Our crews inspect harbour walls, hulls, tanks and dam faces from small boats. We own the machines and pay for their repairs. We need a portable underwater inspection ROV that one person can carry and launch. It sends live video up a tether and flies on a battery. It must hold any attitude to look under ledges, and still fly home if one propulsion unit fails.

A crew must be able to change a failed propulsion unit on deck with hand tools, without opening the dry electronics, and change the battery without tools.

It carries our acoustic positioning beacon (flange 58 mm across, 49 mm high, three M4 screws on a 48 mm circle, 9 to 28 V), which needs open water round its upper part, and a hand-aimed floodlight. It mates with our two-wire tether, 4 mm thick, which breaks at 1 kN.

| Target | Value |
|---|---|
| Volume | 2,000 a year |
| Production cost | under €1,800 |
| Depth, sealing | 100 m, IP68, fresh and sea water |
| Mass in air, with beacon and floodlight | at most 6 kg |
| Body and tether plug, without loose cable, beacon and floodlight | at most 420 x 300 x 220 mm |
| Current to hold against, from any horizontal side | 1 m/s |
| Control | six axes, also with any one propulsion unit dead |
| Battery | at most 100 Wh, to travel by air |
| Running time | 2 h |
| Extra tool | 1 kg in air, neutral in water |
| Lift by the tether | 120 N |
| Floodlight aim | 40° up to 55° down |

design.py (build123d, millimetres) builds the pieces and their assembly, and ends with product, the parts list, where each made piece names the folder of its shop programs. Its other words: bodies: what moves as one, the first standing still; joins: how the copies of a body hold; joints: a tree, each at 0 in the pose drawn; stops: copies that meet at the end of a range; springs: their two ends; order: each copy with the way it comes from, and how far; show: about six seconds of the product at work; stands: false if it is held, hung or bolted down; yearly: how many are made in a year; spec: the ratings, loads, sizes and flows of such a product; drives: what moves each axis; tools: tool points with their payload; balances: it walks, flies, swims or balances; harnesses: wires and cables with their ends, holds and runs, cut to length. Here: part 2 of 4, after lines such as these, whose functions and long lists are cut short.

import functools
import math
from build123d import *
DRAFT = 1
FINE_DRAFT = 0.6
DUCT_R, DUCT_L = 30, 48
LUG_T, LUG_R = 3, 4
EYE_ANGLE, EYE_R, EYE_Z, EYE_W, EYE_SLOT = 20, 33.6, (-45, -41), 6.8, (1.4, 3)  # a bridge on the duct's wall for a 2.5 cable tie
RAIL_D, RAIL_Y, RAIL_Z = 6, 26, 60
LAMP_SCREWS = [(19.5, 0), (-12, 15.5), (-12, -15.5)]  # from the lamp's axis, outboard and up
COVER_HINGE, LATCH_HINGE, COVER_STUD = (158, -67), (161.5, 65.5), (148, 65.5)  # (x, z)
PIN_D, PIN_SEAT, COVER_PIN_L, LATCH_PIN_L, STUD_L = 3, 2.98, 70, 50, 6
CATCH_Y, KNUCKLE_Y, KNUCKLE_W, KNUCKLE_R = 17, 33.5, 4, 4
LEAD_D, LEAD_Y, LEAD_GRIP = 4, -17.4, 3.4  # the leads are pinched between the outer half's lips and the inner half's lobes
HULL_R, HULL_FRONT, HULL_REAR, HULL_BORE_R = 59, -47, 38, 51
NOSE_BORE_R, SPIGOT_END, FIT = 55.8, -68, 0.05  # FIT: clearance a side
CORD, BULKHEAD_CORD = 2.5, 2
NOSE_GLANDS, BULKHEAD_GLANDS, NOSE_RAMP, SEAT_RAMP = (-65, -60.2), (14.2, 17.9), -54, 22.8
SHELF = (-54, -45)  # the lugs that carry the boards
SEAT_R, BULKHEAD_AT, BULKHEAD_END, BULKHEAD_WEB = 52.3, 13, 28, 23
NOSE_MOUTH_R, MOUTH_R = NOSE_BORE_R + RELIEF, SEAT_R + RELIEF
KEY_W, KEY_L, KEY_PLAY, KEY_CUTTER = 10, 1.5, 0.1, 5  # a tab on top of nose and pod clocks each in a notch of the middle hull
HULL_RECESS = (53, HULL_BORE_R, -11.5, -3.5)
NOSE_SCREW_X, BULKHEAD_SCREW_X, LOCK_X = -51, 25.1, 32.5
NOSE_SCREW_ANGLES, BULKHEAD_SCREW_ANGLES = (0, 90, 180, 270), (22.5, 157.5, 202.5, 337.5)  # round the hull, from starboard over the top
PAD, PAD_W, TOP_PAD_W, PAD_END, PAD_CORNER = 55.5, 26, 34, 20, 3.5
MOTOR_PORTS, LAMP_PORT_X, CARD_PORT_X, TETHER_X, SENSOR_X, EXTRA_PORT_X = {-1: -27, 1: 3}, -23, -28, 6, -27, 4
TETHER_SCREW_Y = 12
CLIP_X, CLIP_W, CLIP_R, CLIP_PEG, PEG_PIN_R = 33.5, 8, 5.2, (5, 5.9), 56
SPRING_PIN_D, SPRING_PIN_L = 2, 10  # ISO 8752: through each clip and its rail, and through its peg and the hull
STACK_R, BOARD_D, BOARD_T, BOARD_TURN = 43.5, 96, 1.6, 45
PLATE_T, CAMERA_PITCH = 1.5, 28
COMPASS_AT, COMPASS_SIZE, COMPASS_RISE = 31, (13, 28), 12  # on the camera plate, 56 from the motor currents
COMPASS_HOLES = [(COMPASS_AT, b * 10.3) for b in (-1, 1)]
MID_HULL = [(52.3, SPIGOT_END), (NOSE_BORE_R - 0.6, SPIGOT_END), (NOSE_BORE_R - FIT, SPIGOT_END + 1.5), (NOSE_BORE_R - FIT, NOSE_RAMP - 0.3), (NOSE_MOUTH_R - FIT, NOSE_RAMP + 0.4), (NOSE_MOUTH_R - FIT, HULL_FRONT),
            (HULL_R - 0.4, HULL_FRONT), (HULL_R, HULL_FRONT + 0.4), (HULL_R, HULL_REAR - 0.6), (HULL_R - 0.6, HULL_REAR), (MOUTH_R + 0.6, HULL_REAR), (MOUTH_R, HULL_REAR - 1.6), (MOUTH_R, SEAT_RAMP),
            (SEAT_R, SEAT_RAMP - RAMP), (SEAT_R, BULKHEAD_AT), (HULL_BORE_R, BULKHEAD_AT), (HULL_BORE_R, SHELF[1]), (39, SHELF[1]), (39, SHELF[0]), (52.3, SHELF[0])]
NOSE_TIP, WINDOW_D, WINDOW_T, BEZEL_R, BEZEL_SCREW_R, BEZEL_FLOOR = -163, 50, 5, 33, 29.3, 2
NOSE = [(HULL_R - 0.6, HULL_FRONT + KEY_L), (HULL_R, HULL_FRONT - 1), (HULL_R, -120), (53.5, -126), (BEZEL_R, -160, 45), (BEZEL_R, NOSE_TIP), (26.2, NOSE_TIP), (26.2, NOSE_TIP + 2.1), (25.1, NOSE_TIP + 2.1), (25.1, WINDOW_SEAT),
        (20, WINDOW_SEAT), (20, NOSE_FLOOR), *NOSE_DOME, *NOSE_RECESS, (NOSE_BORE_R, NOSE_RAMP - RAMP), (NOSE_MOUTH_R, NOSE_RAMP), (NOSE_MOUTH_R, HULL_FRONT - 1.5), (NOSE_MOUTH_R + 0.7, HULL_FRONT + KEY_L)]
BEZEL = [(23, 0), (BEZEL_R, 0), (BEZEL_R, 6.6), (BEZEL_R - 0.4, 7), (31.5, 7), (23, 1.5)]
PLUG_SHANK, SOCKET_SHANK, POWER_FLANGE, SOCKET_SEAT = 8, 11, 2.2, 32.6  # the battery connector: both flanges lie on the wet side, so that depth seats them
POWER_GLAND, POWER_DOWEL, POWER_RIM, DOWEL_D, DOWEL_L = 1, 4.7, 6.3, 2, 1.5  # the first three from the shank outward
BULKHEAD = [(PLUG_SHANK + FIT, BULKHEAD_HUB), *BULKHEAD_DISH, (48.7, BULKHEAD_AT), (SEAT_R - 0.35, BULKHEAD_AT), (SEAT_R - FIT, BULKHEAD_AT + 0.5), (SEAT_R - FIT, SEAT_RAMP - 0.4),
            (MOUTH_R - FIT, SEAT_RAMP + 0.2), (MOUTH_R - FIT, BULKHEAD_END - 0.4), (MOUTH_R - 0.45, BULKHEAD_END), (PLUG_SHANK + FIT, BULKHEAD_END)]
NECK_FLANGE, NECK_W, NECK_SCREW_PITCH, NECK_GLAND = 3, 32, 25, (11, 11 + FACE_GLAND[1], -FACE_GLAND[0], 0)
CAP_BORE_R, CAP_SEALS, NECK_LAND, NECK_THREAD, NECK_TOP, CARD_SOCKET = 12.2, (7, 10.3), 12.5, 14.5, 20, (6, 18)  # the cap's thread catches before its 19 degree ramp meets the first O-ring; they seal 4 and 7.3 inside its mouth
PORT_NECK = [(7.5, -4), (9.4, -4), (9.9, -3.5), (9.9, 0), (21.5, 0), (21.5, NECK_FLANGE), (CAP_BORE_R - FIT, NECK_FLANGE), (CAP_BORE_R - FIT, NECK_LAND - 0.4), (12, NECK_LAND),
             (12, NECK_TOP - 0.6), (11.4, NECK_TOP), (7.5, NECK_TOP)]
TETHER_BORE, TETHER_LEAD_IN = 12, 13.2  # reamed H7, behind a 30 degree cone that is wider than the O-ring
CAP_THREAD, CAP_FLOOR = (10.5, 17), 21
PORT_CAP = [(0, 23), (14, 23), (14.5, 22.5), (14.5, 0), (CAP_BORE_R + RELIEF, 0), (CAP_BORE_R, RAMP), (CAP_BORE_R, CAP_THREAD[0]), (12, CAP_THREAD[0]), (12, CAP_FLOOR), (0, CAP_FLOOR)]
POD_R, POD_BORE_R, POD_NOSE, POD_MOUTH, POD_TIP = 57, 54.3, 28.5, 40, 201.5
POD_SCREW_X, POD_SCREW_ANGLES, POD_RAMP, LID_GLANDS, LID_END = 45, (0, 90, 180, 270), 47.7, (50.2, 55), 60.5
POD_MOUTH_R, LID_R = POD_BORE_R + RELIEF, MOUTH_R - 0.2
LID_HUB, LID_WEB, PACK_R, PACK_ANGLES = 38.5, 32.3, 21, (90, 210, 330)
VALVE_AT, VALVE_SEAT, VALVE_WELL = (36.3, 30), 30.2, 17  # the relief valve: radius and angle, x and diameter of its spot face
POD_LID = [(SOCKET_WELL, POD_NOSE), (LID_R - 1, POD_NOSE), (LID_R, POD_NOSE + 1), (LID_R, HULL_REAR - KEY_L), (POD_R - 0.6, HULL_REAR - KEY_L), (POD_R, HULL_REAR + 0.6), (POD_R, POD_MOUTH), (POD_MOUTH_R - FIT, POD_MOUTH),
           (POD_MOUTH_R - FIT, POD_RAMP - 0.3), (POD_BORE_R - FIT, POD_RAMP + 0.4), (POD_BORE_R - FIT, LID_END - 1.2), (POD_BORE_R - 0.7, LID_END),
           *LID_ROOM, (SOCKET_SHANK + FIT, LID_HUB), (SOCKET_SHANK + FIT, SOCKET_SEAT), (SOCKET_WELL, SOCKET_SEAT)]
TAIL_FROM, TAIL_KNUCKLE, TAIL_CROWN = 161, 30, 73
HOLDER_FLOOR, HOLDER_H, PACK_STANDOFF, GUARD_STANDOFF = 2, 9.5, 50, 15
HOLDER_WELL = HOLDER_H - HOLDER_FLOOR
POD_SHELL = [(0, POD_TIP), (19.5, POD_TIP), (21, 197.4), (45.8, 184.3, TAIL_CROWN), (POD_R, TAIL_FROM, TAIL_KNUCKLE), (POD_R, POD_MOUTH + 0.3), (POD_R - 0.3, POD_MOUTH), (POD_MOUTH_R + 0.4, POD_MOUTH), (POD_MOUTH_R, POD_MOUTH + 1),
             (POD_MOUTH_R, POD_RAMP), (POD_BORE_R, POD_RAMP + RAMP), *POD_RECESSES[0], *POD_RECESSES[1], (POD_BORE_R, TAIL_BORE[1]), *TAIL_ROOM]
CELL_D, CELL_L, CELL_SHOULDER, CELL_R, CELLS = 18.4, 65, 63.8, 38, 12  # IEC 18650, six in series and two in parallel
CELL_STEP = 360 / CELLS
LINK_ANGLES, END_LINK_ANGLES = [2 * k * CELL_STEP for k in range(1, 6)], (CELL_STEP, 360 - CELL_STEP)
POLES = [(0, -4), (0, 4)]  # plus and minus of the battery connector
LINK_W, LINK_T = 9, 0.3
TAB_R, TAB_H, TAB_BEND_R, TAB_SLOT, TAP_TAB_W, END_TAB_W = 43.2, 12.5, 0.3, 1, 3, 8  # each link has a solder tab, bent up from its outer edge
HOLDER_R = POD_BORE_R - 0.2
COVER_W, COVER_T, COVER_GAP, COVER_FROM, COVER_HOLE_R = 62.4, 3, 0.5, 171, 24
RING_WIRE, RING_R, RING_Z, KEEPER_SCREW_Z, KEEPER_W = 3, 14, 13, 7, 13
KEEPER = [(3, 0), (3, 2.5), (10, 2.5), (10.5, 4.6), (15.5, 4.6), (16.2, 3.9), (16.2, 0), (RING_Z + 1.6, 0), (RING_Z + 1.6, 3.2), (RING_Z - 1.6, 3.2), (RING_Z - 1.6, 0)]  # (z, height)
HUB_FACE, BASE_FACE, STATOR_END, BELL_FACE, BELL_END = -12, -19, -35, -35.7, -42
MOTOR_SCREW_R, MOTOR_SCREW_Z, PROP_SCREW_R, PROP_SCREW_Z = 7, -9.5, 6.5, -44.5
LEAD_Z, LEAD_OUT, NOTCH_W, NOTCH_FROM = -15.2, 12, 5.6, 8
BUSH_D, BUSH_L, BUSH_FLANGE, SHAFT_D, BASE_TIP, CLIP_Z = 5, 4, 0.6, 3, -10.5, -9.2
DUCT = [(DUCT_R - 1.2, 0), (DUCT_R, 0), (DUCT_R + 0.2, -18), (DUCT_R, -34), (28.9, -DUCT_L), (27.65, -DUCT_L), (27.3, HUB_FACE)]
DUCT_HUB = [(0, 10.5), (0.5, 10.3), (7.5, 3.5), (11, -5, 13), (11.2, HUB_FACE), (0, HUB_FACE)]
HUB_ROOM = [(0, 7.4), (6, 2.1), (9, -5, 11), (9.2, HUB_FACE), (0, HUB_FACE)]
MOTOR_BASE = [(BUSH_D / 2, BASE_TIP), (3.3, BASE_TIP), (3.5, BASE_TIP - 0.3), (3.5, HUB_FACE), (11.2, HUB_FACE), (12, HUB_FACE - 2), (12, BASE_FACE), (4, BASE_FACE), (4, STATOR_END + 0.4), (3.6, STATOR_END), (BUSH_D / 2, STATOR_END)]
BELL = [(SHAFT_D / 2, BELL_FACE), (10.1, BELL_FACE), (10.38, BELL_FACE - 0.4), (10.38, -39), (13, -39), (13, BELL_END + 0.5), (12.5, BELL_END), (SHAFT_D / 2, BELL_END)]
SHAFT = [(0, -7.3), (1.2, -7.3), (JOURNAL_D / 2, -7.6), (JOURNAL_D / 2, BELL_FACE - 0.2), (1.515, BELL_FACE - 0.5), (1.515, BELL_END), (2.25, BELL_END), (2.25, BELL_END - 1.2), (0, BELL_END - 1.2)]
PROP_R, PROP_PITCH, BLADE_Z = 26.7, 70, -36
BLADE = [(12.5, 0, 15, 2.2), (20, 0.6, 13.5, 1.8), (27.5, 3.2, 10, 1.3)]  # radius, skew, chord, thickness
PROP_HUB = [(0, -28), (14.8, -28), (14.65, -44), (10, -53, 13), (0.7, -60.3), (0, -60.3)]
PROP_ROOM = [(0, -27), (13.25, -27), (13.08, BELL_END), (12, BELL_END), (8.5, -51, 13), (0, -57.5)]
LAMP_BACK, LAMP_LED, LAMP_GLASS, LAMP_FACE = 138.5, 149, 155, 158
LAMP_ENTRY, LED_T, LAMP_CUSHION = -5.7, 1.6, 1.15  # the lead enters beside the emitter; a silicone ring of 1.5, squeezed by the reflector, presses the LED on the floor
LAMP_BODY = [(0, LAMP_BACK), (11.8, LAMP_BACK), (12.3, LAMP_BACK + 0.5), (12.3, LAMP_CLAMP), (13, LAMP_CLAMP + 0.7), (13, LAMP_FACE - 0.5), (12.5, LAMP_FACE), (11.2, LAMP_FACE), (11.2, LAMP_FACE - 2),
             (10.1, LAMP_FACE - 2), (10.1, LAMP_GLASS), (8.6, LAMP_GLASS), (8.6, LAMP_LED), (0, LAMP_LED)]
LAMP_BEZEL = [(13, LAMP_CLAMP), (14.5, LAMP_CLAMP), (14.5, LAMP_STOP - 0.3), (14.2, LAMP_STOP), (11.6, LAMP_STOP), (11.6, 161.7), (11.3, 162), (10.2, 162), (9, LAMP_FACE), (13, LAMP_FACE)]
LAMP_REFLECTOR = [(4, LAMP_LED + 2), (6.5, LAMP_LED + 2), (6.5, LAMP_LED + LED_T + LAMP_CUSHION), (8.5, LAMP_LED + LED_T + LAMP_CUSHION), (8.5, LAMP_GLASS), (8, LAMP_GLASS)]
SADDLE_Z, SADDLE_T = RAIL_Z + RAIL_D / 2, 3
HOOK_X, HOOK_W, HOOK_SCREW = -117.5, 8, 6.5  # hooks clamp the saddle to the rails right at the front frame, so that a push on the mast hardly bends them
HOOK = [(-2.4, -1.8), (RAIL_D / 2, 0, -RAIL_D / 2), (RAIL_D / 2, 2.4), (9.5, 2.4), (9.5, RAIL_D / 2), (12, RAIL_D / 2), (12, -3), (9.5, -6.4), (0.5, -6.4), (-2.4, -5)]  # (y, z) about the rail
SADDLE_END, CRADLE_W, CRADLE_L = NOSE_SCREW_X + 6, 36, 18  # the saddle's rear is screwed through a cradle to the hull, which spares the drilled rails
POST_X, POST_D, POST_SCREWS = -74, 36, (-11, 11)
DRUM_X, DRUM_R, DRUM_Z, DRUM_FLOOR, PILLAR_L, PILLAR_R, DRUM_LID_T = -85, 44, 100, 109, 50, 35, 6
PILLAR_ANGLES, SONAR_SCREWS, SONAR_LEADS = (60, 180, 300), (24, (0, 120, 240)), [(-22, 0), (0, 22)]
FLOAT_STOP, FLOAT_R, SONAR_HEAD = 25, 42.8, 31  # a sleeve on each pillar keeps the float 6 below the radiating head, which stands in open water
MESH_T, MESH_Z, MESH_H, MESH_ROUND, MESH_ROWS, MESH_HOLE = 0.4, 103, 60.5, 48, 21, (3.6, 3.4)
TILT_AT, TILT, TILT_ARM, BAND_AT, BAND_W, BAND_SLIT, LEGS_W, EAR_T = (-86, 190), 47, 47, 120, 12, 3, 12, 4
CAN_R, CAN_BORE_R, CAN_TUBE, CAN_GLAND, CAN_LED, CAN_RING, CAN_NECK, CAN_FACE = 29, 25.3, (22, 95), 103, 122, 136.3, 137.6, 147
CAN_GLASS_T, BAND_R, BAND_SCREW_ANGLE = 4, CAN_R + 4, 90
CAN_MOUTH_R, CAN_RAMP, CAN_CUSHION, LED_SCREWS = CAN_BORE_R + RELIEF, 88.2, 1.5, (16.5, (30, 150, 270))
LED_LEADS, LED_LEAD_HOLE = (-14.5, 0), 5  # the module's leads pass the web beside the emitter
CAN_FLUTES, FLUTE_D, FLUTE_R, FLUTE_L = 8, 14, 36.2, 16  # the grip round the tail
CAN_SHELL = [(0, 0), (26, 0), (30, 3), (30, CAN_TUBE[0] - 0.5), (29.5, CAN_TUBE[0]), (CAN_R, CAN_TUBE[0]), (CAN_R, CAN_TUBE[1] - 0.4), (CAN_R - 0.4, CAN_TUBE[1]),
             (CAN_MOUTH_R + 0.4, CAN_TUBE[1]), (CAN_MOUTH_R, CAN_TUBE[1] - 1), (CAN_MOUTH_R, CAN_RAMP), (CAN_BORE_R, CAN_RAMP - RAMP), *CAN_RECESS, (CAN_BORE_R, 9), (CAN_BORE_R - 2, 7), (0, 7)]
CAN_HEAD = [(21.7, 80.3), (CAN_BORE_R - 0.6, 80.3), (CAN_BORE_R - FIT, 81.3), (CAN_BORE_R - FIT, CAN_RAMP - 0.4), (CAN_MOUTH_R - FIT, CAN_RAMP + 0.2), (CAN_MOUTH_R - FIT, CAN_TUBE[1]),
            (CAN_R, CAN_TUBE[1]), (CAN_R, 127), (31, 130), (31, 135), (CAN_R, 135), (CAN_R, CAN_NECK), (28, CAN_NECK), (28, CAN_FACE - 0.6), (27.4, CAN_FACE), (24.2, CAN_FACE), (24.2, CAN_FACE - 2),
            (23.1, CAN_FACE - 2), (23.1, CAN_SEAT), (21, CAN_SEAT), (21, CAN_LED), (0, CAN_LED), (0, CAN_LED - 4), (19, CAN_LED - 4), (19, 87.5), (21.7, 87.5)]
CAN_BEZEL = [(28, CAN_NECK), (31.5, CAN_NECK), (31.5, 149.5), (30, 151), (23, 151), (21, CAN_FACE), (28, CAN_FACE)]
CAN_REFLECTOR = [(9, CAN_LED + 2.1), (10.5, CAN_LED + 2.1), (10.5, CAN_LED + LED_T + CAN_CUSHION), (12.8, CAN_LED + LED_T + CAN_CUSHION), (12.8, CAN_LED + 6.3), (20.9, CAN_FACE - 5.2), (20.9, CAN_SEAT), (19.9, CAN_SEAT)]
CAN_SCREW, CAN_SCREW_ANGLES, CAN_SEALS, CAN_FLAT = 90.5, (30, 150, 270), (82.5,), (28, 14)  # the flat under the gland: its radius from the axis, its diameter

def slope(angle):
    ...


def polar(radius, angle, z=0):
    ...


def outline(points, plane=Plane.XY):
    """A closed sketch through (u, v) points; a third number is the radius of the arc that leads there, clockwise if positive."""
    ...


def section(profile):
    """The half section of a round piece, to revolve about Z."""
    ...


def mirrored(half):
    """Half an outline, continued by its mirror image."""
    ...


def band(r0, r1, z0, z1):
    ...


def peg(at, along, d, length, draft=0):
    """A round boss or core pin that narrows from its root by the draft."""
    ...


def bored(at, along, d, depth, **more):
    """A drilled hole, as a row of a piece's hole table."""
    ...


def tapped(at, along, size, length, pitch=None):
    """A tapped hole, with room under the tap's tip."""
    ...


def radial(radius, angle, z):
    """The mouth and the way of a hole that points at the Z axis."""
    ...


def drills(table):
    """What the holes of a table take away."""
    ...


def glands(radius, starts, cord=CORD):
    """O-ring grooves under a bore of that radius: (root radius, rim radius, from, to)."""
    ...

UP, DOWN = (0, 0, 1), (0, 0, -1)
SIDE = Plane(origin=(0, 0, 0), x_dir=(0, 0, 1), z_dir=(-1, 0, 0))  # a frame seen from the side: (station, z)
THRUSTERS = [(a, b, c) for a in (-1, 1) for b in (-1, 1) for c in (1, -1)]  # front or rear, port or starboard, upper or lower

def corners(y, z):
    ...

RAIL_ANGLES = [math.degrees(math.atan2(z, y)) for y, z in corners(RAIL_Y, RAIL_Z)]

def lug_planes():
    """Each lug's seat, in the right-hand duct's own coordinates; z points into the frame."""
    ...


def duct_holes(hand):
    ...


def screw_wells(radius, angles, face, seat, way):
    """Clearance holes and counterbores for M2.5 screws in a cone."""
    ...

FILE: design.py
STRUT_ANGLES, MOTOR_SCREW_ANGLES, PROP_SCREW_ANGLES = (0, 120, 240), (60, 180, 300), (90, 270)


def eye_wedge():
    """The strip of the duct's wall that carries the tie bridge; it narrows toward the inner rim."""
    low, high = EYE_Z[0], DUCT_L
    return Solid.extrude(outline(mirrored([(EYE_W / 2, low), (EYE_W / 2 + (high - low) * slope(3), high)]), Plane.YZ), (2 * DUCT_R, 0, 0))


def tie_eye():
    (low, high), (r, widest), (deep, wide) = EYE_Z, DUCT[2], EYE_SLOT
    root, pad = DUCT_R - 1.6, r + 0.4
    with BuildPart() as eye:
        extrude(section([(root, low), (EYE_R - 0.1, low), (EYE_R, high), (pad, high), (r + 0.1, widest), (root, widest)]), EYE_W, both=True)
        add(eye_wedge(), mode=Mode.INTERSECT)
        with BuildSketch(Plane((pad + 0.1 + deep / 2, 0, high))):
            Rectangle(deep, wide)
        extrude(amount=low - high, taper=-DRAFT, mode=Mode.SUBTRACT)
    return eye.part


@functools.cache
def duct_moulding():
    with BuildPart() as room:
        revolve(section(HUB_ROOM), Axis.Z)
        with BuildSketch(Plane.XY.offset(HUB_FACE)):  # the three screw bosses centre the motor
            with PolarLocations(MOTOR_SCREW_R + 3, 3, MOTOR_SCREW_ANGLES[0]):
                SlotCenterToCenter(6, 6.8)
        extrude(amount=20, taper=-DRAFT, mode=Mode.SUBTRACT)
    with BuildPart() as duct:
        for seat in lug_planes():
            middle = seat.origin - seat.z_dir * LUG_T / 2
            with BuildPart():
                with BuildSketch(Plane.XY.offset(middle.Z - 14)):
                    SlotCenterPoint((middle.X * 0.85, middle.Y * 0.85), (middle.X, middle.Y), 2 * LUG_R)
                extrude(amount=28, taper=DRAFT)
                split(bisect_by=seat, keep=Keep.BOTTOM)
                split(bisect_by=seat.offset(-LUG_T), keep=Keep.TOP)
        revolve(section([(0, 20), (50, 20), (50, 0), (DUCT_R - 0.8, -1), (DUCT_R - 0.8, -DUCT_L), (0, -DUCT_L)]), Axis.Z, mode=Mode.SUBTRACT)
        revolve(section(DUCT), Axis.Z)
        add(Rot(0, 0, EYE_ANGLE) * tie_eye())
        revolve(section(DUCT_HUB), Axis.Z)
        for angle, width in zip(STRUT_ANGLES, (9, 2, 2)):
            with BuildSketch(Plane.XY.offset(HUB_FACE).rotated((0, 0, angle))):
                with Locations((18.6, 0)):
                    Rectangle(21, width)
            extrude(amount=9.5, taper=1.5)
        with BuildSketch(Plane.XY.offset(HUB_FACE)):  # coring of the wide strut
            with Locations((19.2, 0)):
                Rectangle(14, 5.4)
        extrude(amount=7.5, taper=DRAFT, mode=Mode.SUBTRACT)
        add(room.part, mode=Mode.SUBTRACT)
        add(screw_wells(MOTOR_SCREW_R, MOTOR_SCREW_ANGLES, HUB_FACE, MOTOR_SCREW_Z, 1), mode=Mode.SUBTRACT)
    return duct.part


def make_duct_right():
    with BuildPart() as duct:
        add(duct_moulding())
        add(drills(duct_holes(1)), mode=Mode.SUBTRACT)
    return duct.part


def make_duct_left():
    with BuildPart() as duct:
        mirror(make_duct_right(), Plane.XZ)
    return duct.part


def blade_planes():
    """The plane of each blade section, with x along its chord."""
    return [Plane((r, skew, BLADE_Z), x_dir=(0, 2 * math.pi * r, PROP_PITCH), z_dir=(1, 0, 0)) for r, skew, _, _ in BLADE]


@functools.cache
def make_propeller_right():
    sections = []
    with BuildPart() as blade:
        for plane, (_, _, chord, thick) in zip(blade_planes(), BLADE):
            sections.append(Wire([Edge.make_ellipse(chord / 2, thick / 2, plane, start, start + 180) for start in (-90, 90)]))
        add(Solid.make_loft(sections))
        Cylinder(PROP_R, 200, rotation=(0, 0, 90), mode=Mode.INTERSECT)
    with BuildPart() as room:
        revolve(section(PROP_ROOM), Axis.Z)
        with BuildSketch(Plane.XY.offset(BELL_END)):
            with PolarLocations(PROP_SCREW_R + 3, 2, PROP_SCREW_ANGLES[0]):
                SlotOverall(13.6, 7.6)
        extrude(amount=-18, taper=-DRAFT, mode=Mode.SUBTRACT)
    with BuildPart() as propeller:
        add(Rot(0, 0, 60) * Solid.revolve(section(PROP_HUB), 360, Axis.Z))
        with PolarLocations(0, 3):
            add(blade.part)
        add(room.part, mode=Mode.SUBTRACT)
        add(screw_wells(PROP_SCREW_R, PROP_SCREW_ANGLES, BELL_END, PROP_SCREW_Z, -1), mode=Mode.SUBTRACT)
    return propeller.part


def make_propeller_left():
    with BuildPart() as propeller:
        mirror(make_propeller_right(), Plane.XZ)
    return propeller.part


BASE_HOLES = [tapped(polar(MOTOR_SCREW_R, angle, HUB_FACE), DOWN, 2.5, HUB_FACE - BASE_FACE + 1) for angle in MOTOR_SCREW_ANGLES]
BELL_HOLES = [tapped(polar(PROP_SCREW_R, angle, BELL_END), UP, 2.5, BELL_FACE - BELL_END + 1) for angle in PROP_SCREW_ANGLES]
SHAFT_GROOVE = (1.15, SHAFT_D / 2, CLIP_Z, CLIP_Z + 0.65)  # DIN 6799 2.3


def make_motor_base():
    with BuildPart() as base:
        revolve(section(MOTOR_BASE), Axis.Z)
        with BuildSketch(Plane.XY.offset(BASE_FACE)):  # takes the stator's lead and its torque
            SlotCenterPoint((NOTCH_FROM + 4, 0), (NOTCH_FROM, 0), NOTCH_W)
        extrude(amount=HUB_FACE - BASE_FACE, mode=Mode.SUBTRACT)
        add(drills(BASE_HOLES), mode=Mode.SUBTRACT)
    return base.part


def turned(profile, grooves=(), holes=()):
    """A round piece: its half section revolved, then its grooves and its table of holes."""
    with BuildPart() as piece:
        revolve(section(profile), Axis.Z)
        for groove in grooves:
            revolve(band(*groove), Axis.Z, mode=Mode.SUBTRACT)
        if holes:
            add(drills(holes), mode=Mode.SUBTRACT)
    return piece.part


def make_rotor_cap():
    return turned(BELL, holes=BELL_HOLES)


def make_motor_shaft():
    return turned(SHAFT, [SHAFT_GROOVE])


# ======== Pressure hull: z runs aft along the hull, x to starboard, y up
def motor_port(a, b, c):
    """The angle and the x of a thruster's socket."""
    return math.degrees(math.atan2(c, b)) % 360, MOTOR_PORTS[a]


PORTS = [*[motor_port(*t) for t in THRUSTERS], (180, LAMP_PORT_X), (0, LAMP_PORT_X), (270, EXTRA_PORT_X)]
PAD_ANGLES = range(0, 360, 45)
NECK_SCREWS = corners(NECK_SCREW_PITCH / 2, NECK_SCREW_PITCH / 2)
PORT_HOLES = [*[tapped(*radial(PAD, angle, x), 10, 7.5, 1) for angle, x in [*PORTS, (270, SENSOR_X)]], bored(*radial(PAD, 90, CARD_PORT_X), 20, 7),
              *[tapped((y, PAD, x), (0, -1, 0), 2.5, 3.8) for x, y in [*[(TETHER_X, b * TETHER_SCREW_Y) for b in (-1, 1)], *[(CARD_PORT_X + x, y) for x, y in NECK_SCREWS]]]]
HULL_HOLES = [*[tapped(*radial(NOSE_MOUTH_R - FIT, angle, NOSE_SCREW_X), 3, 7) for angle in NOSE_SCREW_ANGLES],
              *[bored(*radial(HULL_R, angle, BULKHEAD_SCREW_X), 3.4, 8, countersink=6.9) for angle in BULKHEAD_SCREW_ANGLES],
              *[tapped(*radial(HULL_R, angle, LOCK_X), 6, 9, 0.75) for angle in (0, 180)],
              *[bored(*radial(HULL_R, angle, CLIP_X), CLIP_PEG[0], 8) for angle in RAIL_ANGLES], *[bored(polar(PEG_PIN_R, angle, HULL_REAR), DOWN, SPRING_PIN_D, 18) for angle in RAIL_ANGLES]]


def pad_plane(angle):
    return Plane(polar(PAD, angle), x_dir=UP, z_dir=polar(1, angle))


def pad_outline(angle):
    half, start, r = (TOP_PAD_W if angle == 90 else PAD_W) / 2, HULL_FRONT + 1.5, PAD_CORNER
    end = PAD_END + 3 * (angle == 90) - half
    return [(end, half), (end + half, 0, half), (end, -half, half), (start + r, -half), (start, r - half, r), (start, half - r), (start + r, half, r)]


def key_notches():
    """(x, y) seen from above; each is deeper than its key by the radius of its corners."""
    return [Pos(x, 0) * RectangleRounded(2 * (KEY_L + 1.1), KEY_W + 2 * KEY_PLAY, 1.05).face() for x in (HULL_FRONT, HULL_REAR)]


def key_relief(radius):
    """What is milled off a rim from that radius outward, so that the key is left standing."""
    with BuildSketch() as relief:
        Circle(radius + KEY_CUTTER)
        Circle(radius, mode=Mode.SUBTRACT)
        with Locations((0, radius)):
            Rectangle(KEY_W + KEY_CUTTER, 4 * KEY_CUTTER, mode=Mode.SUBTRACT)
        for x in (-(KEY_W + KEY_CUTTER) / 2, (KEY_W + KEY_CUTTER) / 2):
            SlotCenterPoint((x, radius + KEY_CUTTER), (x, radius - 0.3), KEY_CUTTER)
    return relief.sketch


KEY_NOTCHES, KEY_NOTCH_FLOORS = key_notches(), (NOSE_MOUTH_R - FIT, MOUTH_R - 0.6)
NOSE_KEY_R, LID_KEY_R = NOSE_MOUTH_R - 1, LID_R + FIT
SCALLOP_R, SCALLOP_W, SCALLOP_SPAN = 43.2, 15, 54  # ways for the wires between the board lugs


def make_middle_hull():
    with BuildPart() as hull:
        add(Rot(0, 0, 22.5) * turned(MID_HULL, [*glands(NOSE_BORE_R, NOSE_GLANDS), HULL_RECESS]))
        for angle in PAD_ANGLES:
            extrude(outline(pad_outline(angle), pad_plane(angle)), 6, mode=Mode.SUBTRACT)
        add(Pos(0, 0, CARD_PORT_X) * pad_plane(90).location * Solid.revolve(band(*NECK_GLAND), 360, Axis.Z), mode=Mode.SUBTRACT)
        add([peg(*radial(PAD, 90, TETHER_X), TETHER_BORE, 7), peg(*radial(PAD, 90, TETHER_X), TETHER_LEAD_IN, 2, 30)], mode=Mode.SUBTRACT)
        for notch, floor in zip(KEY_NOTCHES, KEY_NOTCH_FLOORS):
            extrude(pad_plane(90).offset(floor - PAD).location * notch, 8, mode=Mode.SUBTRACT)
        with BuildSketch(Plane.XY.offset(SHELF[0])):
            for angle in NOSE_SCREW_ANGLES:
                SlotArc(Edge.make_circle(SCALLOP_R, start_angle=angle + 45 - SCALLOP_SPAN / 2, end_angle=angle + 45 + SCALLOP_SPAN / 2), SCALLOP_W)
        extrude(amount=SHELF[1] - SHELF[0], dir=UP, mode=Mode.SUBTRACT)
        add(drills(PORT_HOLES + HULL_HOLES + STACK_HOLES), mode=Mode.SUBTRACT)
    return hull.part


STACK_HOLES = [tapped(polar(STACK_R, angle, SHELF[0]), UP, 3, SHELF[1] - SHELF[0] + 1.2) for angle in NOSE_SCREW_ANGLES]
NOSE_HOLES = [*[bored(*radial(HULL_R, angle, NOSE_SCREW_X), 3.4, 4, countersink=6.9) for angle in NOSE_SCREW_ANGLES], *[tapped(polar(BEZEL_SCREW_R, angle, NOSE_TIP), UP, 2.5, 7) for angle in NOSE_SCREW_ANGLES]]
BULKHEAD_HOLES = [tapped(*radial(MOUTH_R - FIT, angle, BULKHEAD_SCREW_X), 3, 5) for angle in BULKHEAD_SCREW_ANGLES] + [bored((0, PLUG_SHANK + POWER_DOWEL, BULKHEAD_END), DOWN, DOWEL_D + 0.05, DOWEL_L + 0.3)]
NECK_GROOVES = [*[(11, CAP_BORE_R, z - 1, z + 1) for z in CAP_SEALS], (11.2, CAP_BORE_R, NECK_LAND, NECK_THREAD)]
CAP_GROOVES = [(12.3, 12, CAP_THREAD[1], CAP_FLOOR)]


def make_nose():
    with BuildPart() as nose:
        add(turned(NOSE, holes=NOSE_HOLES))
        extrude(Pos(0, 0, HULL_FRONT) * key_relief(NOSE_KEY_R), 2 * KEY_L, dir=UP, mode=Mode.SUBTRACT)
    return nose.part


def make_bezel():
    with BuildPart() as bezel:
        add(Rot(0, 0, 45) * turned(BEZEL))
        with Locations((0, 0, 8)), PolarLocations(BEZEL_SCREW_R, 4):
            CounterBoreHole(1.45, 2.5, 8 - BEZEL_FLOOR)
    return bezel.part


def make_bulkhead():
    return turned(BULKHEAD, glands(SEAT_R, BULKHEAD_GLANDS, BULKHEAD_CORD), BULKHEAD_HOLES)


def neck_plate():
    with BuildSketch() as plate:
        RectangleRounded(NECK_W, NECK_W, 4)
    return plate.sketch


NECK_HOLES = [bored((x, y, NECK_FLANGE), DOWN, 2.8, NECK_FLANGE + 1) for x, y in NECK_SCREWS]


def make_port_neck():
    """Four screws hold its square flange on the seal and take the cap's torque."""
    with BuildPart() as neck:
        add(turned(PORT_NECK, NECK_GROOVES, NECK_HOLES))
        extrude(neck_plate(), 20, both=True, mode=Mode.INTERSECT)
    return neck.part


def make_port_cap():
    return turned(PORT_CAP, CAP_GROOVES)


def camera_plate_flat():
    with BuildSketch() as flat:
        RectangleRounded(42, 42, 4)
        for angle in (0, 90):
            SlotCenterToCenter(2 * STACK_R, 9, rotation=angle)
        ears = [Vector(at).rotate(Axis.Z, BOARD_TURN) for at in COMPASS_HOLES]
        for ear in ears:
            SlotCenterPoint(ear * 0.75, ear, 8)
        with Locations(*ears, *[polar(STACK_R, angle) for angle in NOSE_SCREW_ANGLES]):
            Circle(1.7, mode=Mode.SUBTRACT)
        with GridLocations(CAMERA_PITCH, CAMERA_PITCH, 2, 2):
            Circle(1.45, mode=Mode.SUBTRACT)
        RectangleRounded(20, 14, 3, mode=Mode.SUBTRACT)
    return flat.sketch


def make_camera_plate():
    with BuildPart() as plate:
        extrude(camera_plate_flat(), PLATE_T)
    return plate.part


def round_board(d, radius, angles):
    with BuildPart() as board:
        with BuildSketch():
            Circle(d / 2)
            with Locations(*[polar(radius, angle) for angle in angles]):
                Circle(1.6, mode=Mode.SUBTRACT)
        extrude(amount=BOARD_T)
    return board.part


BOARD_HOLE_ANGLES, GUARD_D = (45, 135, 225, 315), 94
GUARD_WINDOW_X, GUARD_WINDOW = 9, (14, 6)  # the slot through which the small plugs come to the open face
PACK_VOLTS = 21.6
COMMAND_NETS = ["GND", *[f"DSHOT{n}" for n in range(1, 9)], "GND", "RUN", "GND"]
SUPPLY_NETS, SENSOR_NETS, TETHER_NETS = ["VAUX", "VAUX", "GND", "GND"], ["+3V3", "SCL", "SDA", "GND"], ["LINE_A", "LINE_B"]
CARD_NETS = ["SD_D2", "SD_D3", "SD_CMD", "+3V3", "SD_CLK", "GND", "SD_D0", "SD_D1"]  # microSD, pins 1 to 8
EXTRA_NETS = ["VBEACON", "VLIGHT", "GND", "PING"]
PACK_NETS, THERMISTOR_NETS = ["PACK_ON", "ISENSE"], (["TS1", "CELL0"], ["TS2", "CELL3"])
LAMP_NETS = [[f"LAMP{n}_A", f"LAMP{n}_K", f"LAMP{n}_NTC", "GND"] for n in (1, 2)]


def make_driver_board():
    return round_board(BOARD_D, STACK_R, BOARD_HOLE_ANGLES)


def make_main_board():
    return round_board(BOARD_D, STACK_R, BOARD_HOLE_ANGLES)


def make_compass_board():
    with BuildPart() as board:
        with BuildSketch():
            with Locations((COMPASS_AT, 0)):
                Rectangle(*COMPASS_SIZE)
            with Locations(*COMPASS_HOLES):
                Circle(1.6, mode=Mode.SUBTRACT)
        extrude(amount=BOARD_T)
    return board.part


TAB_SLOTS = {"CELL6": (END_LINK_ANGLES[1], END_TAB_W), "CELL0": (END_LINK_ANGLES[0], END_TAB_W), "CELL2": (LINK_ANGLES[1], TAP_TAB_W), "CELL4": (LINK_ANGLES[3], TAP_TAB_W)}


def tab_slot(net):
    """The plated slot for a link's tab: its radius and angle on the board, and its length."""
    angle, wide = TAB_SLOTS[net]
    return TAB_R + TAB_SLOT / 2, 180 - angle, wide + 1.5 * TAB_SLOT


def make_protection_board():
    with BuildPart() as board:
        add(round_board(GUARD_D, PACK_R, PACK_ANGLES))
        with BuildSketch():
            with Locations(*POLES):
                Circle(1.5)
            with Locations((GUARD_WINDOW_X, 0)):
                SlotOverall(*GUARD_WINDOW, rotation=90)
            for radius, angle, length in map(tab_slot, TAB_SLOTS):
                with PolarLocations(radius, 1, angle):
                    SlotOverall(length, TAB_SLOT, rotation=90)
        extrude(amount=BOARD_T, mode=Mode.SUBTRACT)
    return board.part


# ======== Battery pod
LID_HOLES = [*[tapped(*radial(POD_MOUTH_R - FIT, angle, POD_SCREW_X), 3, 4.9) for angle in POD_SCREW_ANGLES], *[bored(*radial(LID_R, angle, LOCK_X), 3.2, 2.8) for angle in (0, 180)],
             *[tapped(polar(PACK_R, angle, LID_HUB), DOWN, 3, 6.8) for angle in PACK_ANGLES], bored((0, -SOCKET_SHANK - POWER_DOWEL, SOCKET_SEAT), UP, DOWEL_D + 0.05, DOWEL_L + 0.3), bored(polar(*VALVE_AT, VALVE_SEAT), UP, 10.1, 3)]
SHELL_HOLES = [*[bored(*radial(POD_R, angle, POD_SCREW_X), 3.4, 4, countersink=6.9) for angle in POD_SCREW_ANGLES], tapped((0, KEEPER_SCREW_Z, POD_TIP), DOWN, 3, 5)]


def make_pod_lid():
    with BuildPart() as lid:
        add(turned(POD_LID, glands(POD_BORE_R, LID_GLANDS), LID_HOLES))
        extrude(Pos(0, 0, HULL_REAR) * key_relief(LID_KEY_R), 12, dir=DOWN, mode=Mode.SUBTRACT)
        add(peg(polar(*VALVE_AT, VALVE_SEAT), DOWN, VALVE_WELL, 3), mode=Mode.SUBTRACT)
    return lid.part


def make_pod_shell():
    return turned(POD_SHELL, holes=SHELL_HOLES)


def holder_wells():
    return [peg(polar(PACK_R, angle), UP, 7.4, HOLDER_WELL, DRAFT) for angle in PACK_ANGLES]


def make_cell_holder():
    """A ring of twelve cups, whose rim bears in the shell. The links lie in the open channel under them, where the welder reaches the cells."""
    cups = [polar(CELL_R, (k + 0.5) * CELL_STEP, HOLDER_FLOOR) for k in range(CELLS)]
    with BuildPart() as holder:
        add([peg(at, UP, CELL_D + 3.6, HOLDER_WELL, DRAFT) for at in cups])
        revolve(section([(CELL_R - 7.5, HOLDER_FLOOR), (CELL_R + 5.6, HOLDER_FLOOR), (CELL_R + 5.4, HOLDER_H), (CELL_R - 7.3, HOLDER_H)]), Axis.Z)
        revolve(band(PACK_R - 6, CELL_R - 6, 0, HOLDER_FLOOR), Axis.Z)
        revolve(band(CELL_R + 6, HOLDER_R, 0, HOLDER_FLOOR), Axis.Z)
        add([peg(at, UP, CELL_D + 0.15, HOLDER_H, -0.8) for at in cups], mode=Mode.SUBTRACT)
        add([peg(polar(PACK_R, angle), UP, 10.6, HOLDER_H, DRAFT) for angle in PACK_ANGLES])
        add(holder_wells(), mode=Mode.SUBTRACT)
        add([peg(polar(PACK_R, angle), UP, 3.3, HOLDER_H) for angle in PACK_ANGLES], mode=Mode.SUBTRACT)
    return holder.part

def link_flat(cells, tab_w, tab_end):
    """A strip over so many cells, with its tab reaching out to that radius."""
    half = (cells - 1) * CELL_STEP / 2
    with BuildSketch() as flat:
        SlotArc(Edge.make_circle(CELL_R, start_angle=-half, end_angle=half), LINK_W)
        with Locations((CELL_R, 0)):
            Rectangle(tab_end - CELL_R, tab_w, align=(Align.MIN, Align.CENTER))
    return flat.sketch


def link(cells, tab_w):
    """The tab is soldered at its tip, which keeps the iron's heat from the cells."""
    r, root = TAB_BEND_R, TAB_R - TAB_BEND_R
    with BuildPart() as strip:
        extrude(link_flat(cells, tab_w, root), LINK_T, dir=UP)
        extrude(section([(root, 0), (TAB_R + LINK_T, r + LINK_T, -r - LINK_T), (TAB_R + LINK_T, TAB_H), (TAB_R, TAB_H), (TAB_R, r + LINK_T), (root, LINK_T, r)]), tab_w / 2, both=True)
    return strip.part


def make_cell_link():
    return link(4, TAP_TAB_W)


def make_end_link():
    return link(2, END_TAB_W)


def tail_dome(more, start):
    """The pod's rounded end, so much larger."""
    return [(0, start), (POD_R + more, start), (POD_R + more, TAIL_FROM), (45.8 + 0.63 * more, 184.3 + 0.78 * more, -TAIL_KNUCKLE - more), (0, 200.5 + more, -TAIL_CROWN - more)]


def cover_wedge(half, draft):
    """The cover's width from above, or the gap between its arms, with the draft of the side walls."""
    return outline(mirrored([(half, 140), (half - 70 * slope(draft), 210)]), Plane.XZ)


COVER_HOLES = [bored((b * COVER_W / 2, z, x), (-b, 0, 0), PIN_D - 0.2, COVER_T + 1.5, ream=PIN_SEAT) for x, z in (COVER_HINGE, COVER_STUD) for b in (-1, 1)]


@functools.cache
def cover_moulding():
    (top_x, top_z), (low_x, low_z) = COVER_STUD, COVER_HINGE
    side = [(top_x, top_z - 4), (top_x, top_z + 4, 4), (160, top_z + 3), (188, 32, 48), (188, -32), (low_x + 2, low_z - 4, 52), (low_x - 2, low_z + 4, 4.6), (COVER_FROM - 0.5, -57), (COVER_FROM - 0.5, 56), (162, top_z - 5)]
    with BuildPart() as arms:
        extrude(outline(side, SIDE), COVER_W, both=True)
        extrude(cover_wedge(COVER_W / 2 - COVER_T - 0.3, -FINE_DRAFT), 90, both=True, mode=Mode.SUBTRACT)
    with BuildPart() as cover:
        revolve(section(tail_dome(COVER_T + COVER_GAP, 150)), Axis.Z)
        split(bisect_by=Plane.XY.offset(COVER_FROM))
        add(arms.part)
        extrude(cover_wedge(COVER_W / 2, FINE_DRAFT), 90, both=True, mode=Mode.INTERSECT)
        revolve(section(tail_dome(COVER_GAP, 150)), Axis.Z, mode=Mode.SUBTRACT)
        add(peg((0, 0, 190), UP, 2 * COVER_HOLE_R, 20, -DRAFT), mode=Mode.SUBTRACT)
    return cover.part


def make_pod_cover():
    with BuildPart() as cover:
        add(cover_moulding())
        add(drills(COVER_HOLES), mode=Mode.SUBTRACT)
    return cover.part


LATCH_W, LATCH_FROM, LATCH_TO, LATCH_TOP, LATCH_LOW, LATCH_NOTCH, LATCH_WALL = 55, -17.7, 3.5, 6.5, -3, -6, 2.4  # about its pin
LATCH_EDGE_R = 2  # it rolls off over its pin
LATCH_GAP, LATCH_BAY = 0.3, (14, 2)  # play beside each knuckle; half the width and the depth of the bay round the cleat
KNOB_X, KNOB_SIZE, KNOB_FLOOR, KNOB_TOP, STEM_W, SLIDE_TRAVEL, SLIDE_PLAY = -11, (6, 7), 5.2, 8.7, 4.4, 2.5, 0.2  # the safety slide
BOLT_TIP, BOLT_SHOULDER, BOLT_TAIL, BOLT_LOW, BOLT_TOP, BOLT_W, BOLT_NOSE_W = -18.2, -13.1, -4.5, -2.3, 2.8, 6, 4
SPRING_D, SPRING_WIRE, SPRING_COILS, SPRING_Z, SPRING_SEATS, SPRING_FREE = 3, 0.3, 6, 1.3, (-8.9, -2.9), 8  # 1.2 N shut, 2.7 N drawn back
LATCH_HOLES = [bored((0, b * LATCH_PIN_L / 2, 0), (0, -b, 0), PIN_D + 0.1, LATCH_PIN_L / 3) for b in (-1, 1)]


def latch_body(inset):
    """The lever as a solid, or the room so far inside it."""
    inner, front, back, notch = CATCH_Y - KNUCKLE_W / 2 - LATCH_GAP - inset, LATCH_FROM + inset, LATCH_TO - 0.7 * inset, LATCH_NOTCH - inset
    outer, bay = CATCH_Y + KNUCKLE_W / 2 + LATCH_GAP, LATCH_BAY[0] + inset
    finger = [] if inset else [(outer, notch), (outer, back), (LATCH_PIN_L / 2 - 0.8, back), (LATCH_PIN_L / 2 - 0.8, notch)]
    with BuildPart() as body:
        with BuildSketch(Plane((0, 0, LATCH_LOW), x_dir=(0, -1, 0))) as plan:
            Polygon(*mirrored([(inner, back), (inner, notch), *finger, (LATCH_W / 2 - inset, notch), (LATCH_W / 2 - inset, front), (bay, front), (bay, front + LATCH_BAY[1])])[::-1], align=None)
            fillet(plan.vertices().group_by(Axis.Y)[0].filter_by(lambda v: abs(v.X) > bay + 1), 3 - inset)
        extrude(amount=12, taper=FINE_DRAFT)
        with Locations((0, 0, LATCH_TOP - 120)):
            Cylinder(120 - inset, 60, rotation=(0, 90, 0), mode=Mode.INTERSECT)
        if not inset:
            fillet(body.faces().sort_by(Axis.Z)[-1].edges().filter_by(lambda e: e.center().X > back - 0.5), LATCH_EDGE_R)
    return body.part


def latch_mouth():
    """The notches that drop over the cover's studs."""
    stud, r = COVER_STUD[0] - LATCH_HINGE[0], PIN_D / 2
    with BuildPart() as mouth:
        for y in (-LATCH_W / 2, LATCH_W / 2):
            extrude(outline([(stud - r - 0.2, r + 0.3), (stud + r, r + 0.3), (stud + r + 0.05, -r), (stud + r + 0.7, LATCH_LOW), (stud - r - 0.3, LATCH_LOW)], Plane.XZ.offset(y)), 2 * LATCH_WALL, both=True)
    return mouth.part


def bolt_gate():
    """The gap in the front wall through which the bolt slides."""
    half = BOLT_NOSE_W / 2 + SLIDE_PLAY
    with BuildPart() as gate:
        extrude(outline(mirrored([(half + 0.2, LATCH_LOW), (half, BOLT_TOP + SLIDE_PLAY)]), Plane.YZ.offset(LATCH_FROM)), KNOB_X - LATCH_FROM)
    return gate.part


@functools.cache
def latch_moulding():
    with BuildPart() as latch:
        add(latch_body(0))
        add(latch_body(LATCH_WALL), mode=Mode.SUBTRACT)
        with BuildSketch(Plane((KNOB_X + 3.2, 0, BOLT_TOP + SLIDE_PLAY))):  # the bolt's track
            Rectangle(12.8, 9)
        extrude(amount=1.5)
        with BuildSketch(Plane((SPRING_SEATS[1] + 0.55, 0, BOLT_TOP + SLIDE_PLAY))):  # the spring's seat
            Rectangle(1.1, SPRING_D)
        extrude(amount=-SPRING_D)
        add([latch_mouth(), bolt_gate()], mode=Mode.SUBTRACT)
        with BuildSketch(Plane((KNOB_X + 2, 0, KNOB_FLOOR))):
            RectangleRounded(11, 9, 2)
        extrude(amount=2, mode=Mode.SUBTRACT)
        with BuildSketch(Plane((KNOB_X + SLIDE_TRAVEL / 2, 0, KNOB_FLOOR))):
            Rectangle(STEM_W + SLIDE_TRAVEL, STEM_W + 2 * SLIDE_PLAY)
        extrude(amount=-3, mode=Mode.SUBTRACT)
    return latch.part


def make_latch():
    with BuildPart() as latch:
        add(latch_moulding())
        add(drills(LATCH_HOLES), mode=Mode.SUBTRACT)
    return latch.part


def spring_channel():
    with BuildPart() as channel:
        with BuildSketch(Plane((SPRING_SEATS[0], 0, SPRING_Z - SPRING_D / 2 - 0.1))):
            Rectangle(6, SPRING_D + 0.3, align=(Align.MIN, Align.CENTER))
        extrude(amount=5, taper=-FINE_DRAFT)
    return channel.part


def make_latch_bolt():
    """Its nose rides over the strike's roof on a 45 degree ramp and springs in under it."""
    with BuildPart() as bolt:
        with BuildSketch(Plane((0, 0, BOLT_TOP), x_dir=(0, -1, 0))):
            Polygon(*mirrored([(BOLT_NOSE_W / 2, BOLT_TIP), (BOLT_NOSE_W / 2, BOLT_SHOULDER), (BOLT_W / 2, BOLT_SHOULDER), (BOLT_W / 2, BOLT_TAIL)]), align=None)
        extrude(amount=BOLT_LOW - BOLT_TOP, taper=FINE_DRAFT)
        extrude(outline([(BOLT_TIP - 0.5, 2.5), (BOLT_TIP + 2, 0), (BOLT_SHOULDER - 2, 0), (BOLT_SHOULDER - 0.2, BOLT_LOW - 0.5), (BOLT_TIP - 0.5, BOLT_LOW - 0.5)], Plane.XZ), BOLT_W, both=True, mode=Mode.SUBTRACT)
        add([spring_channel(), peg((KNOB_X, 0, BOLT_TOP), DOWN, 2.3, BOLT_TOP - BOLT_LOW, -FINE_DRAFT)], mode=Mode.SUBTRACT)
    return bolt.part


def make_latch_knob():
    underside = Plane((KNOB_X, 0, KNOB_FLOOR + SLIDE_PLAY))
    with BuildPart() as knob:
        with BuildSketch(underside):
            Rectangle(*KNOB_SIZE)
        extrude(amount=KNOB_TOP - underside.origin.Z, taper=3)
        fillet(knob.edges().group_by(Axis.Z)[1], 1.5)
        fillet(knob.edges().group_by(Axis.Z)[-1], 0.6)
        with BuildSketch(underside):
            Rectangle(STEM_W, STEM_W)
        extrude(amount=BOLT_TOP - underside.origin.Z, taper=FINE_DRAFT)
        add(peg((KNOB_X, 0, BOLT_TOP), UP, 1.7, KNOB_TOP - BOLT_TOP - 1), mode=Mode.SUBTRACT)
    return knob.part


def make_latch_spring():
    return disc(SPRING_D, SPRING_SEATS[1] - SPRING_SEATS[0], SPRING_D - 2 * SPRING_WIRE)


RING_FLAT, RING_GAP = 11, 0.6
RING_CORNER = RING_R - RING_FLAT / 2


def make_pull_ring():
    """A D of wire; its straight side lies on the x axis."""
    with BuildPart() as ring:
        with BuildLine():
            Line((RING_GAP / 2, 0), (RING_FLAT / 2, 0))
            RadiusArc((RING_FLAT / 2, 0), (RING_R, -RING_CORNER), RING_CORNER)
            ThreePointArc((RING_R, -RING_CORNER), (0, -RING_CORNER - RING_R), (-RING_R, -RING_CORNER))
            RadiusArc((-RING_R, -RING_CORNER), (-RING_FLAT / 2, 0), RING_CORNER)
            Line((-RING_FLAT / 2, 0), (-RING_GAP / 2, 0))
        with BuildSketch(Plane.YZ.offset(RING_GAP / 2)):
            Circle(RING_WIRE / 2)
        sweep()
    return ring.part


KEEPER_HOLES = [bored((0, KEEPER_SCREW_Z, KEEPER[1][1]), DOWN, 3.4, 4)]


def make_ring_keeper():
    with BuildPart() as keeper:
        extrude(outline(KEEPER, Plane.YZ), KEEPER_W / 2, both=True)
        add(drills(KEEPER_HOLES), mode=Mode.SUBTRACT)
    return keeper.part


# ======== Lamps
LAMP_BEZEL_GROOVES = [(13.2, 13, LAMP_FACE - 1.3, LAMP_FACE)]
LAMP_HOLES = [tapped((LAMP_ENTRY, 0, LAMP_BACK), UP, 8, 6.5, 1), bored((LAMP_ENTRY, 0, LAMP_LED), DOWN, LEAD_D + 0.4, 3)]


def make_lamp_body():
    return turned(LAMP_BODY, holes=LAMP_HOLES)


def make_lamp_bezel():
    return turned(LAMP_BEZEL, LAMP_BEZEL_GROOVES)


def make_lamp_reflector():
    return turned(LAMP_REFLECTOR)


def lamp_clamp_flat():
    with BuildSketch() as flat:
        Circle(15.5)
        for y, z in LAMP_SCREWS:
            SlotCenterPoint((y * 0.8, z * 0.8), (y, z), 7.5)
        Circle(12.6, mode=Mode.SUBTRACT)
        with Locations(*LAMP_SCREWS):
            Circle(1.6, mode=Mode.SUBTRACT)
    return flat.sketch


def make_lamp_clamp():
    with BuildPart() as clamp:
        extrude(lamp_clamp_flat(), PLATE_T)
    return clamp.part


# ======== Extras: the guarded transducer and the tilting floodlight
SADDLE_SCREWS = [(HOOK_X, b * (RAIL_Y + HOOK_SCREW)) for b in (-1, 1)]
CRADLE_FOOT = math.sqrt(HULL_R ** 2 - (CRADLE_W / 2) ** 2)
CRADLE = [(CRADLE_W / 2, SADDLE_Z), (-CRADLE_W / 2, SADDLE_Z), (-CRADLE_W / 2, CRADLE_FOOT), (CRADLE_W / 2, CRADLE_FOOT, HULL_R)]
CRADLE_HOLES = [bored((NOSE_SCREW_X, 0, SADDLE_Z), DOWN, 3.4, SADDLE_Z - HULL_R + 1)]
HOOK_HOLES = [tapped((0, HOOK_SCREW, HOOK[2][1]), DOWN, 3, 10)]
POST_H = DRUM_Z - SADDLE_Z - SADDLE_T
POST = [(5, 0), (POST_D / 2 - 0.5, 0), (POST_D / 2, 0.5), (POST_D / 2, POST_H - 0.5), (POST_D / 2 - 0.5, POST_H), (5, POST_H)]
POST_HOLES = [tapped((0, y, z), way, 4, 12.5) for y in POST_SCREWS for z, way in ((0, UP), (POST_H, DOWN))]
FLOOR_T, MESH_SEAT_R = DRUM_FLOOR - DRUM_Z, DRUM_R - MESH_T - 0.15
DRUM_BASE = [(0, 0), (DRUM_R - 1.2, 0), (DRUM_R, 1.2), (DRUM_R, MESH_Z - DRUM_Z), (MESH_SEAT_R, MESH_Z - DRUM_Z), (MESH_SEAT_R, FLOOR_T - 1), (MESH_SEAT_R - 1, FLOOR_T), (0, FLOOR_T)]
LID_STEP = MESH_Z + MESH_H - DRUM_FLOOR - PILLAR_L
DRUM_LID = [(0, 0), (MESH_SEAT_R - 1, 0), (MESH_SEAT_R, 1), (MESH_SEAT_R, LID_STEP), (DRUM_R, LID_STEP), (DRUM_R, DRUM_LID_T - 0.6), (DRUM_R - 0.6, DRUM_LID_T), (0, DRUM_LID_T)]
FORK_SCREWS, FORK_BASE, FORK_L = (-13, 13), 5, 36
DRUM_BASE_HOLES = [*[tapped(polar(r, angle, FLOOR_T), DOWN, 4, FLOOR_T + 1.5) for r, angles in ((PILLAR_R, PILLAR_ANGLES), SONAR_SCREWS) for angle in angles],
                   *[bored((POST_X - DRUM_X, y, FLOOR_T), DOWN, 4.5, FLOOR_T + 1, countersink=9.2) for y in POST_SCREWS], *[bored((x, y, 0), UP, 7, FLOOR_T + 1) for x, y in SONAR_LEADS]]
DRUM_LID_HOLES = [*[bored(polar(PILLAR_R, angle, DRUM_LID_T), DOWN, 4.5, DRUM_LID_T + 1, countersink=9.2) for angle in PILLAR_ANGLES],
                  *[bored((TILT_AT[0] - DRUM_X + x, 0, 0), UP, 4.5, DRUM_LID_T + 1, countersink=9.2) for x in FORK_SCREWS]]
DRUM_TOP = DRUM_FLOOR + PILLAR_L + DRUM_LID_T
DRUM_FLOAT = [(29.5, 0), (FLOAT_R, 0), (FLOAT_R, PILLAR_L - FLOAT_STOP), (12.5, PILLAR_L - FLOAT_STOP), (12.5, 6.5), (29.5, 6.5)]
DRUM_FLOAT_HOLES = [bored(polar(PILLAR_R, angle), UP, 8, PILLAR_L - FLOAT_STOP + 1) for angle in PILLAR_ANGLES]


def saddle_flat():
    with BuildSketch() as flat:
        half = [(SADDLE_END, RAIL_Y + 5), (HOOK_X + 16, RAIL_Y + 5), (HOOK_X + 5, RAIL_Y + 12.5), (HOOK_X - HOOK_W / 2, RAIL_Y + 12.5)]
        Polygon(*half, *[(x, -y) for x, y in half[::-1]], align=None)
        fillet(flat.vertices(), 3)
        with Locations(*SADDLE_SCREWS, (NOSE_SCREW_X, 0)):
            Circle(1.7, mode=Mode.SUBTRACT)
        with Locations(*[(POST_X, y) for y in POST_SCREWS]):
            Circle(2.25, mode=Mode.SUBTRACT)
    return flat.sketch


def make_saddle():
    with BuildPart() as saddle:
        extrude(saddle_flat(), SADDLE_T)
    return saddle.part


def make_saddle_hook():
    with BuildPart() as hook:
        extrude(outline(HOOK, Plane.YZ), HOOK_W / 2, both=True)
        add(drills(HOOK_HOLES), mode=Mode.SUBTRACT)
    return hook.part


def make_saddle_cradle():
    with BuildPart() as cradle:
        extrude(outline(CRADLE, Plane.YZ.offset(SADDLE_END)), -CRADLE_L)
        add(drills(CRADLE_HOLES), mode=Mode.SUBTRACT)
    return cradle.part


def make_post():
    return turned(POST, holes=POST_HOLES)


def make_drum_base():
    return turned(DRUM_BASE, holes=DRUM_BASE_HOLES)


def make_drum_lid():
    return turned(DRUM_LID, holes=DRUM_LID_HOLES)


def make_drum_float():
    """Lifts what the extras weigh in water, so that they neither sink nor capsize the vehicle."""
    return turned(DRUM_FLOAT, holes=DRUM_FLOAT_HOLES)


def mesh_holes():
    """(angle from the seam, height) of each diamond, in staggered rows."""
    rise = (MESH_H - MESH_HOLE[1] - 2) / (MESH_ROWS - 1)
    return [((k + 0.5 + row % 2 / 2) * 360 / MESH_ROUND, MESH_HOLE[1] / 2 + 1 + row * rise) for row in range(MESH_ROWS) for k in range(MESH_ROUND - row % 2)]


def make_mesh_guard():
    wide, high = MESH_HOLE
    diamond = Solid.extrude(outline([(wide / 2, 0), (0, high / 2), (-wide / 2, 0), (0, -high / 2)], Plane.YZ.offset(DRUM_R - 1)), (1.5, 0, 0))
    with BuildPart() as guard:
        revolve(band(DRUM_R - MESH_T, DRUM_R, 0, MESH_H), Axis.Z)
        add([Rot(0, 0, angle) * Pos(0, 0, z) * diamond for angle, z in mesh_holes()], clean=False, mode=Mode.SUBTRACT)
    return guard.part


FORK_H, FORK_W, FORK_R = TILT_AT[1] - DRUM_TOP, LEGS_W + 2 * EAR_T, 8
FORK = [(-FORK_L / 2, 0), (-FORK_L / 2, FORK_BASE + 2), (-FORK_R - 4, FORK_BASE + 2), (-FORK_R, FORK_BASE + 6, -4), (-FORK_R, FORK_H), (0, FORK_H + FORK_R, FORK_R), (FORK_R, FORK_H, FORK_R), (FORK_R, FORK_BASE + 6),
        (FORK_R + 4, FORK_BASE + 2, -4), (FORK_L / 2, FORK_BASE + 2), (FORK_L / 2, 0)]
FORK_SLOT = FORK_H - 13
FORK_HOLES = [*[tapped((x, 0, 0), (0, 1, 0), 4, FORK_BASE + 3.5) for x in FORK_SCREWS], bored((0, FORK_H, FORK_W / 2), DOWN, 5.2, FORK_W + 1)]


def make_tilt_fork():
    with BuildPart() as fork:
        extrude(outline(FORK), FORK_W / 2, both=True)
        with Locations((0, FORK_SLOT)):
            Box(FORK_L, FORK_H, LEGS_W, align=(Align.CENTER, Align.MIN, Align.CENTER), mode=Mode.SUBTRACT)
        add(drills(FORK_HOLES), mode=Mode.SUBTRACT)
    return fork.part


BAND_HOLES = [bored((-TILT_ARM, LEGS_W / 2, BAND_AT), (0, -1, 0), 5.2, LEGS_W + 1), bored(*radial(BAND_R, BAND_SCREW_ANGLE, BAND_AT), 3.4, 5, countersink=6.9)]


def band_section(bore=CAN_R - 0.02, slit=BAND_SLIT):  # as it is when drawn shut
    with BuildSketch() as profile:
        Circle(BAND_R)
        with Locations((-TILT_ARM + 6, 0)):
            RectangleRounded(26, LEGS_W, 0.8)
        fillet(profile.vertices().filter_by(lambda v: -BAND_R < v.X < 0), 4)
        Circle(bore, mode=Mode.SUBTRACT)
        with Locations((-TILT_ARM, 0)):
            Rectangle(TILT_ARM, slit, mode=Mode.SUBTRACT)
    return profile.sketch


def make_light_band():
    """A slit collar, located on the lamp by one screw; the pivot screw draws it shut onto a spacer and clamps it in the fork."""
    with BuildPart() as collar:
        extrude(Pos(0, 0, BAND_AT) * band_section(), BAND_W / 2, both=True)
        add(drills(BAND_HOLES), mode=Mode.SUBTRACT)
    return collar.part


CAN_SHELL_HOLES = [bored(*radial(CAN_R, angle, CAN_SCREW), 3.4, 4, countersink=6.9) for angle in CAN_SCREW_ANGLES]
CAN_HEAD_HOLES = [*[tapped(*radial(CAN_MOUTH_R - FIT, angle, CAN_SCREW), 3, 4) for angle in CAN_SCREW_ANGLES], tapped(*radial(CAN_FLAT[0], 0, CAN_GLAND), 8, 7.5, 1), tapped(*radial(CAN_R, BAND_SCREW_ANGLE, BAND_AT), 3, 5),
                  *[tapped(polar(LED_SCREWS[0], angle, CAN_LED), DOWN, 2.5, 5.2) for angle in LED_SCREWS[1]], bored((*LED_LEADS, CAN_LED), DOWN, LED_LEAD_HOLE, 5)]
CAN_HEAD_GROOVES = [*glands(CAN_BORE_R, CAN_SEALS), (27.2, 28, CAN_NECK, CAN_NECK + 2), (23.8, 19, 93.5, 111), (27, 19, 111, 117), (27, 21, 123.5, 135), (25.2, 21, 135, 140.5)]
CAN_SHELL_GROOVES = [(CAN_R - 0.6, CAN_R, z, z + 2) for z in (75, 80)]
CAN_BEZEL_GROOVES = [(28.3, 28, CAN_FACE - 2, CAN_FACE)]


def make_light_shell():
    with BuildPart() as shell:
        add(turned(CAN_SHELL, CAN_SHELL_GROOVES, CAN_SHELL_HOLES))
        with BuildSketch():
            with PolarLocations(FLUTE_R, CAN_FLUTES):
                Circle(FLUTE_D / 2)
        extrude(amount=FLUTE_L, mode=Mode.SUBTRACT)
    return shell.part


def make_light_head():
    with BuildPart() as head:
        add(Rot(0, 0, 180) * turned(CAN_HEAD, CAN_HEAD_GROOVES))
        add(peg((CAN_FLAT[0], 0, CAN_GLAND), (1, 0, 0), CAN_FLAT[1], 3), mode=Mode.SUBTRACT)
        add(drills(CAN_HEAD_HOLES), mode=Mode.SUBTRACT)
    return head.part


def make_light_bezel():
    return turned(CAN_BEZEL, CAN_BEZEL_GROOVES)


def make_light_reflector():
    return turned(CAN_REFLECTOR)


# ======== Bought parts
PAN_HEADS = {2.2: (4.2, 1.8), 2.9: (5.5, 2.4), 3: (5.6, 2.4)}  # ISO 7045 and 7049: across, high
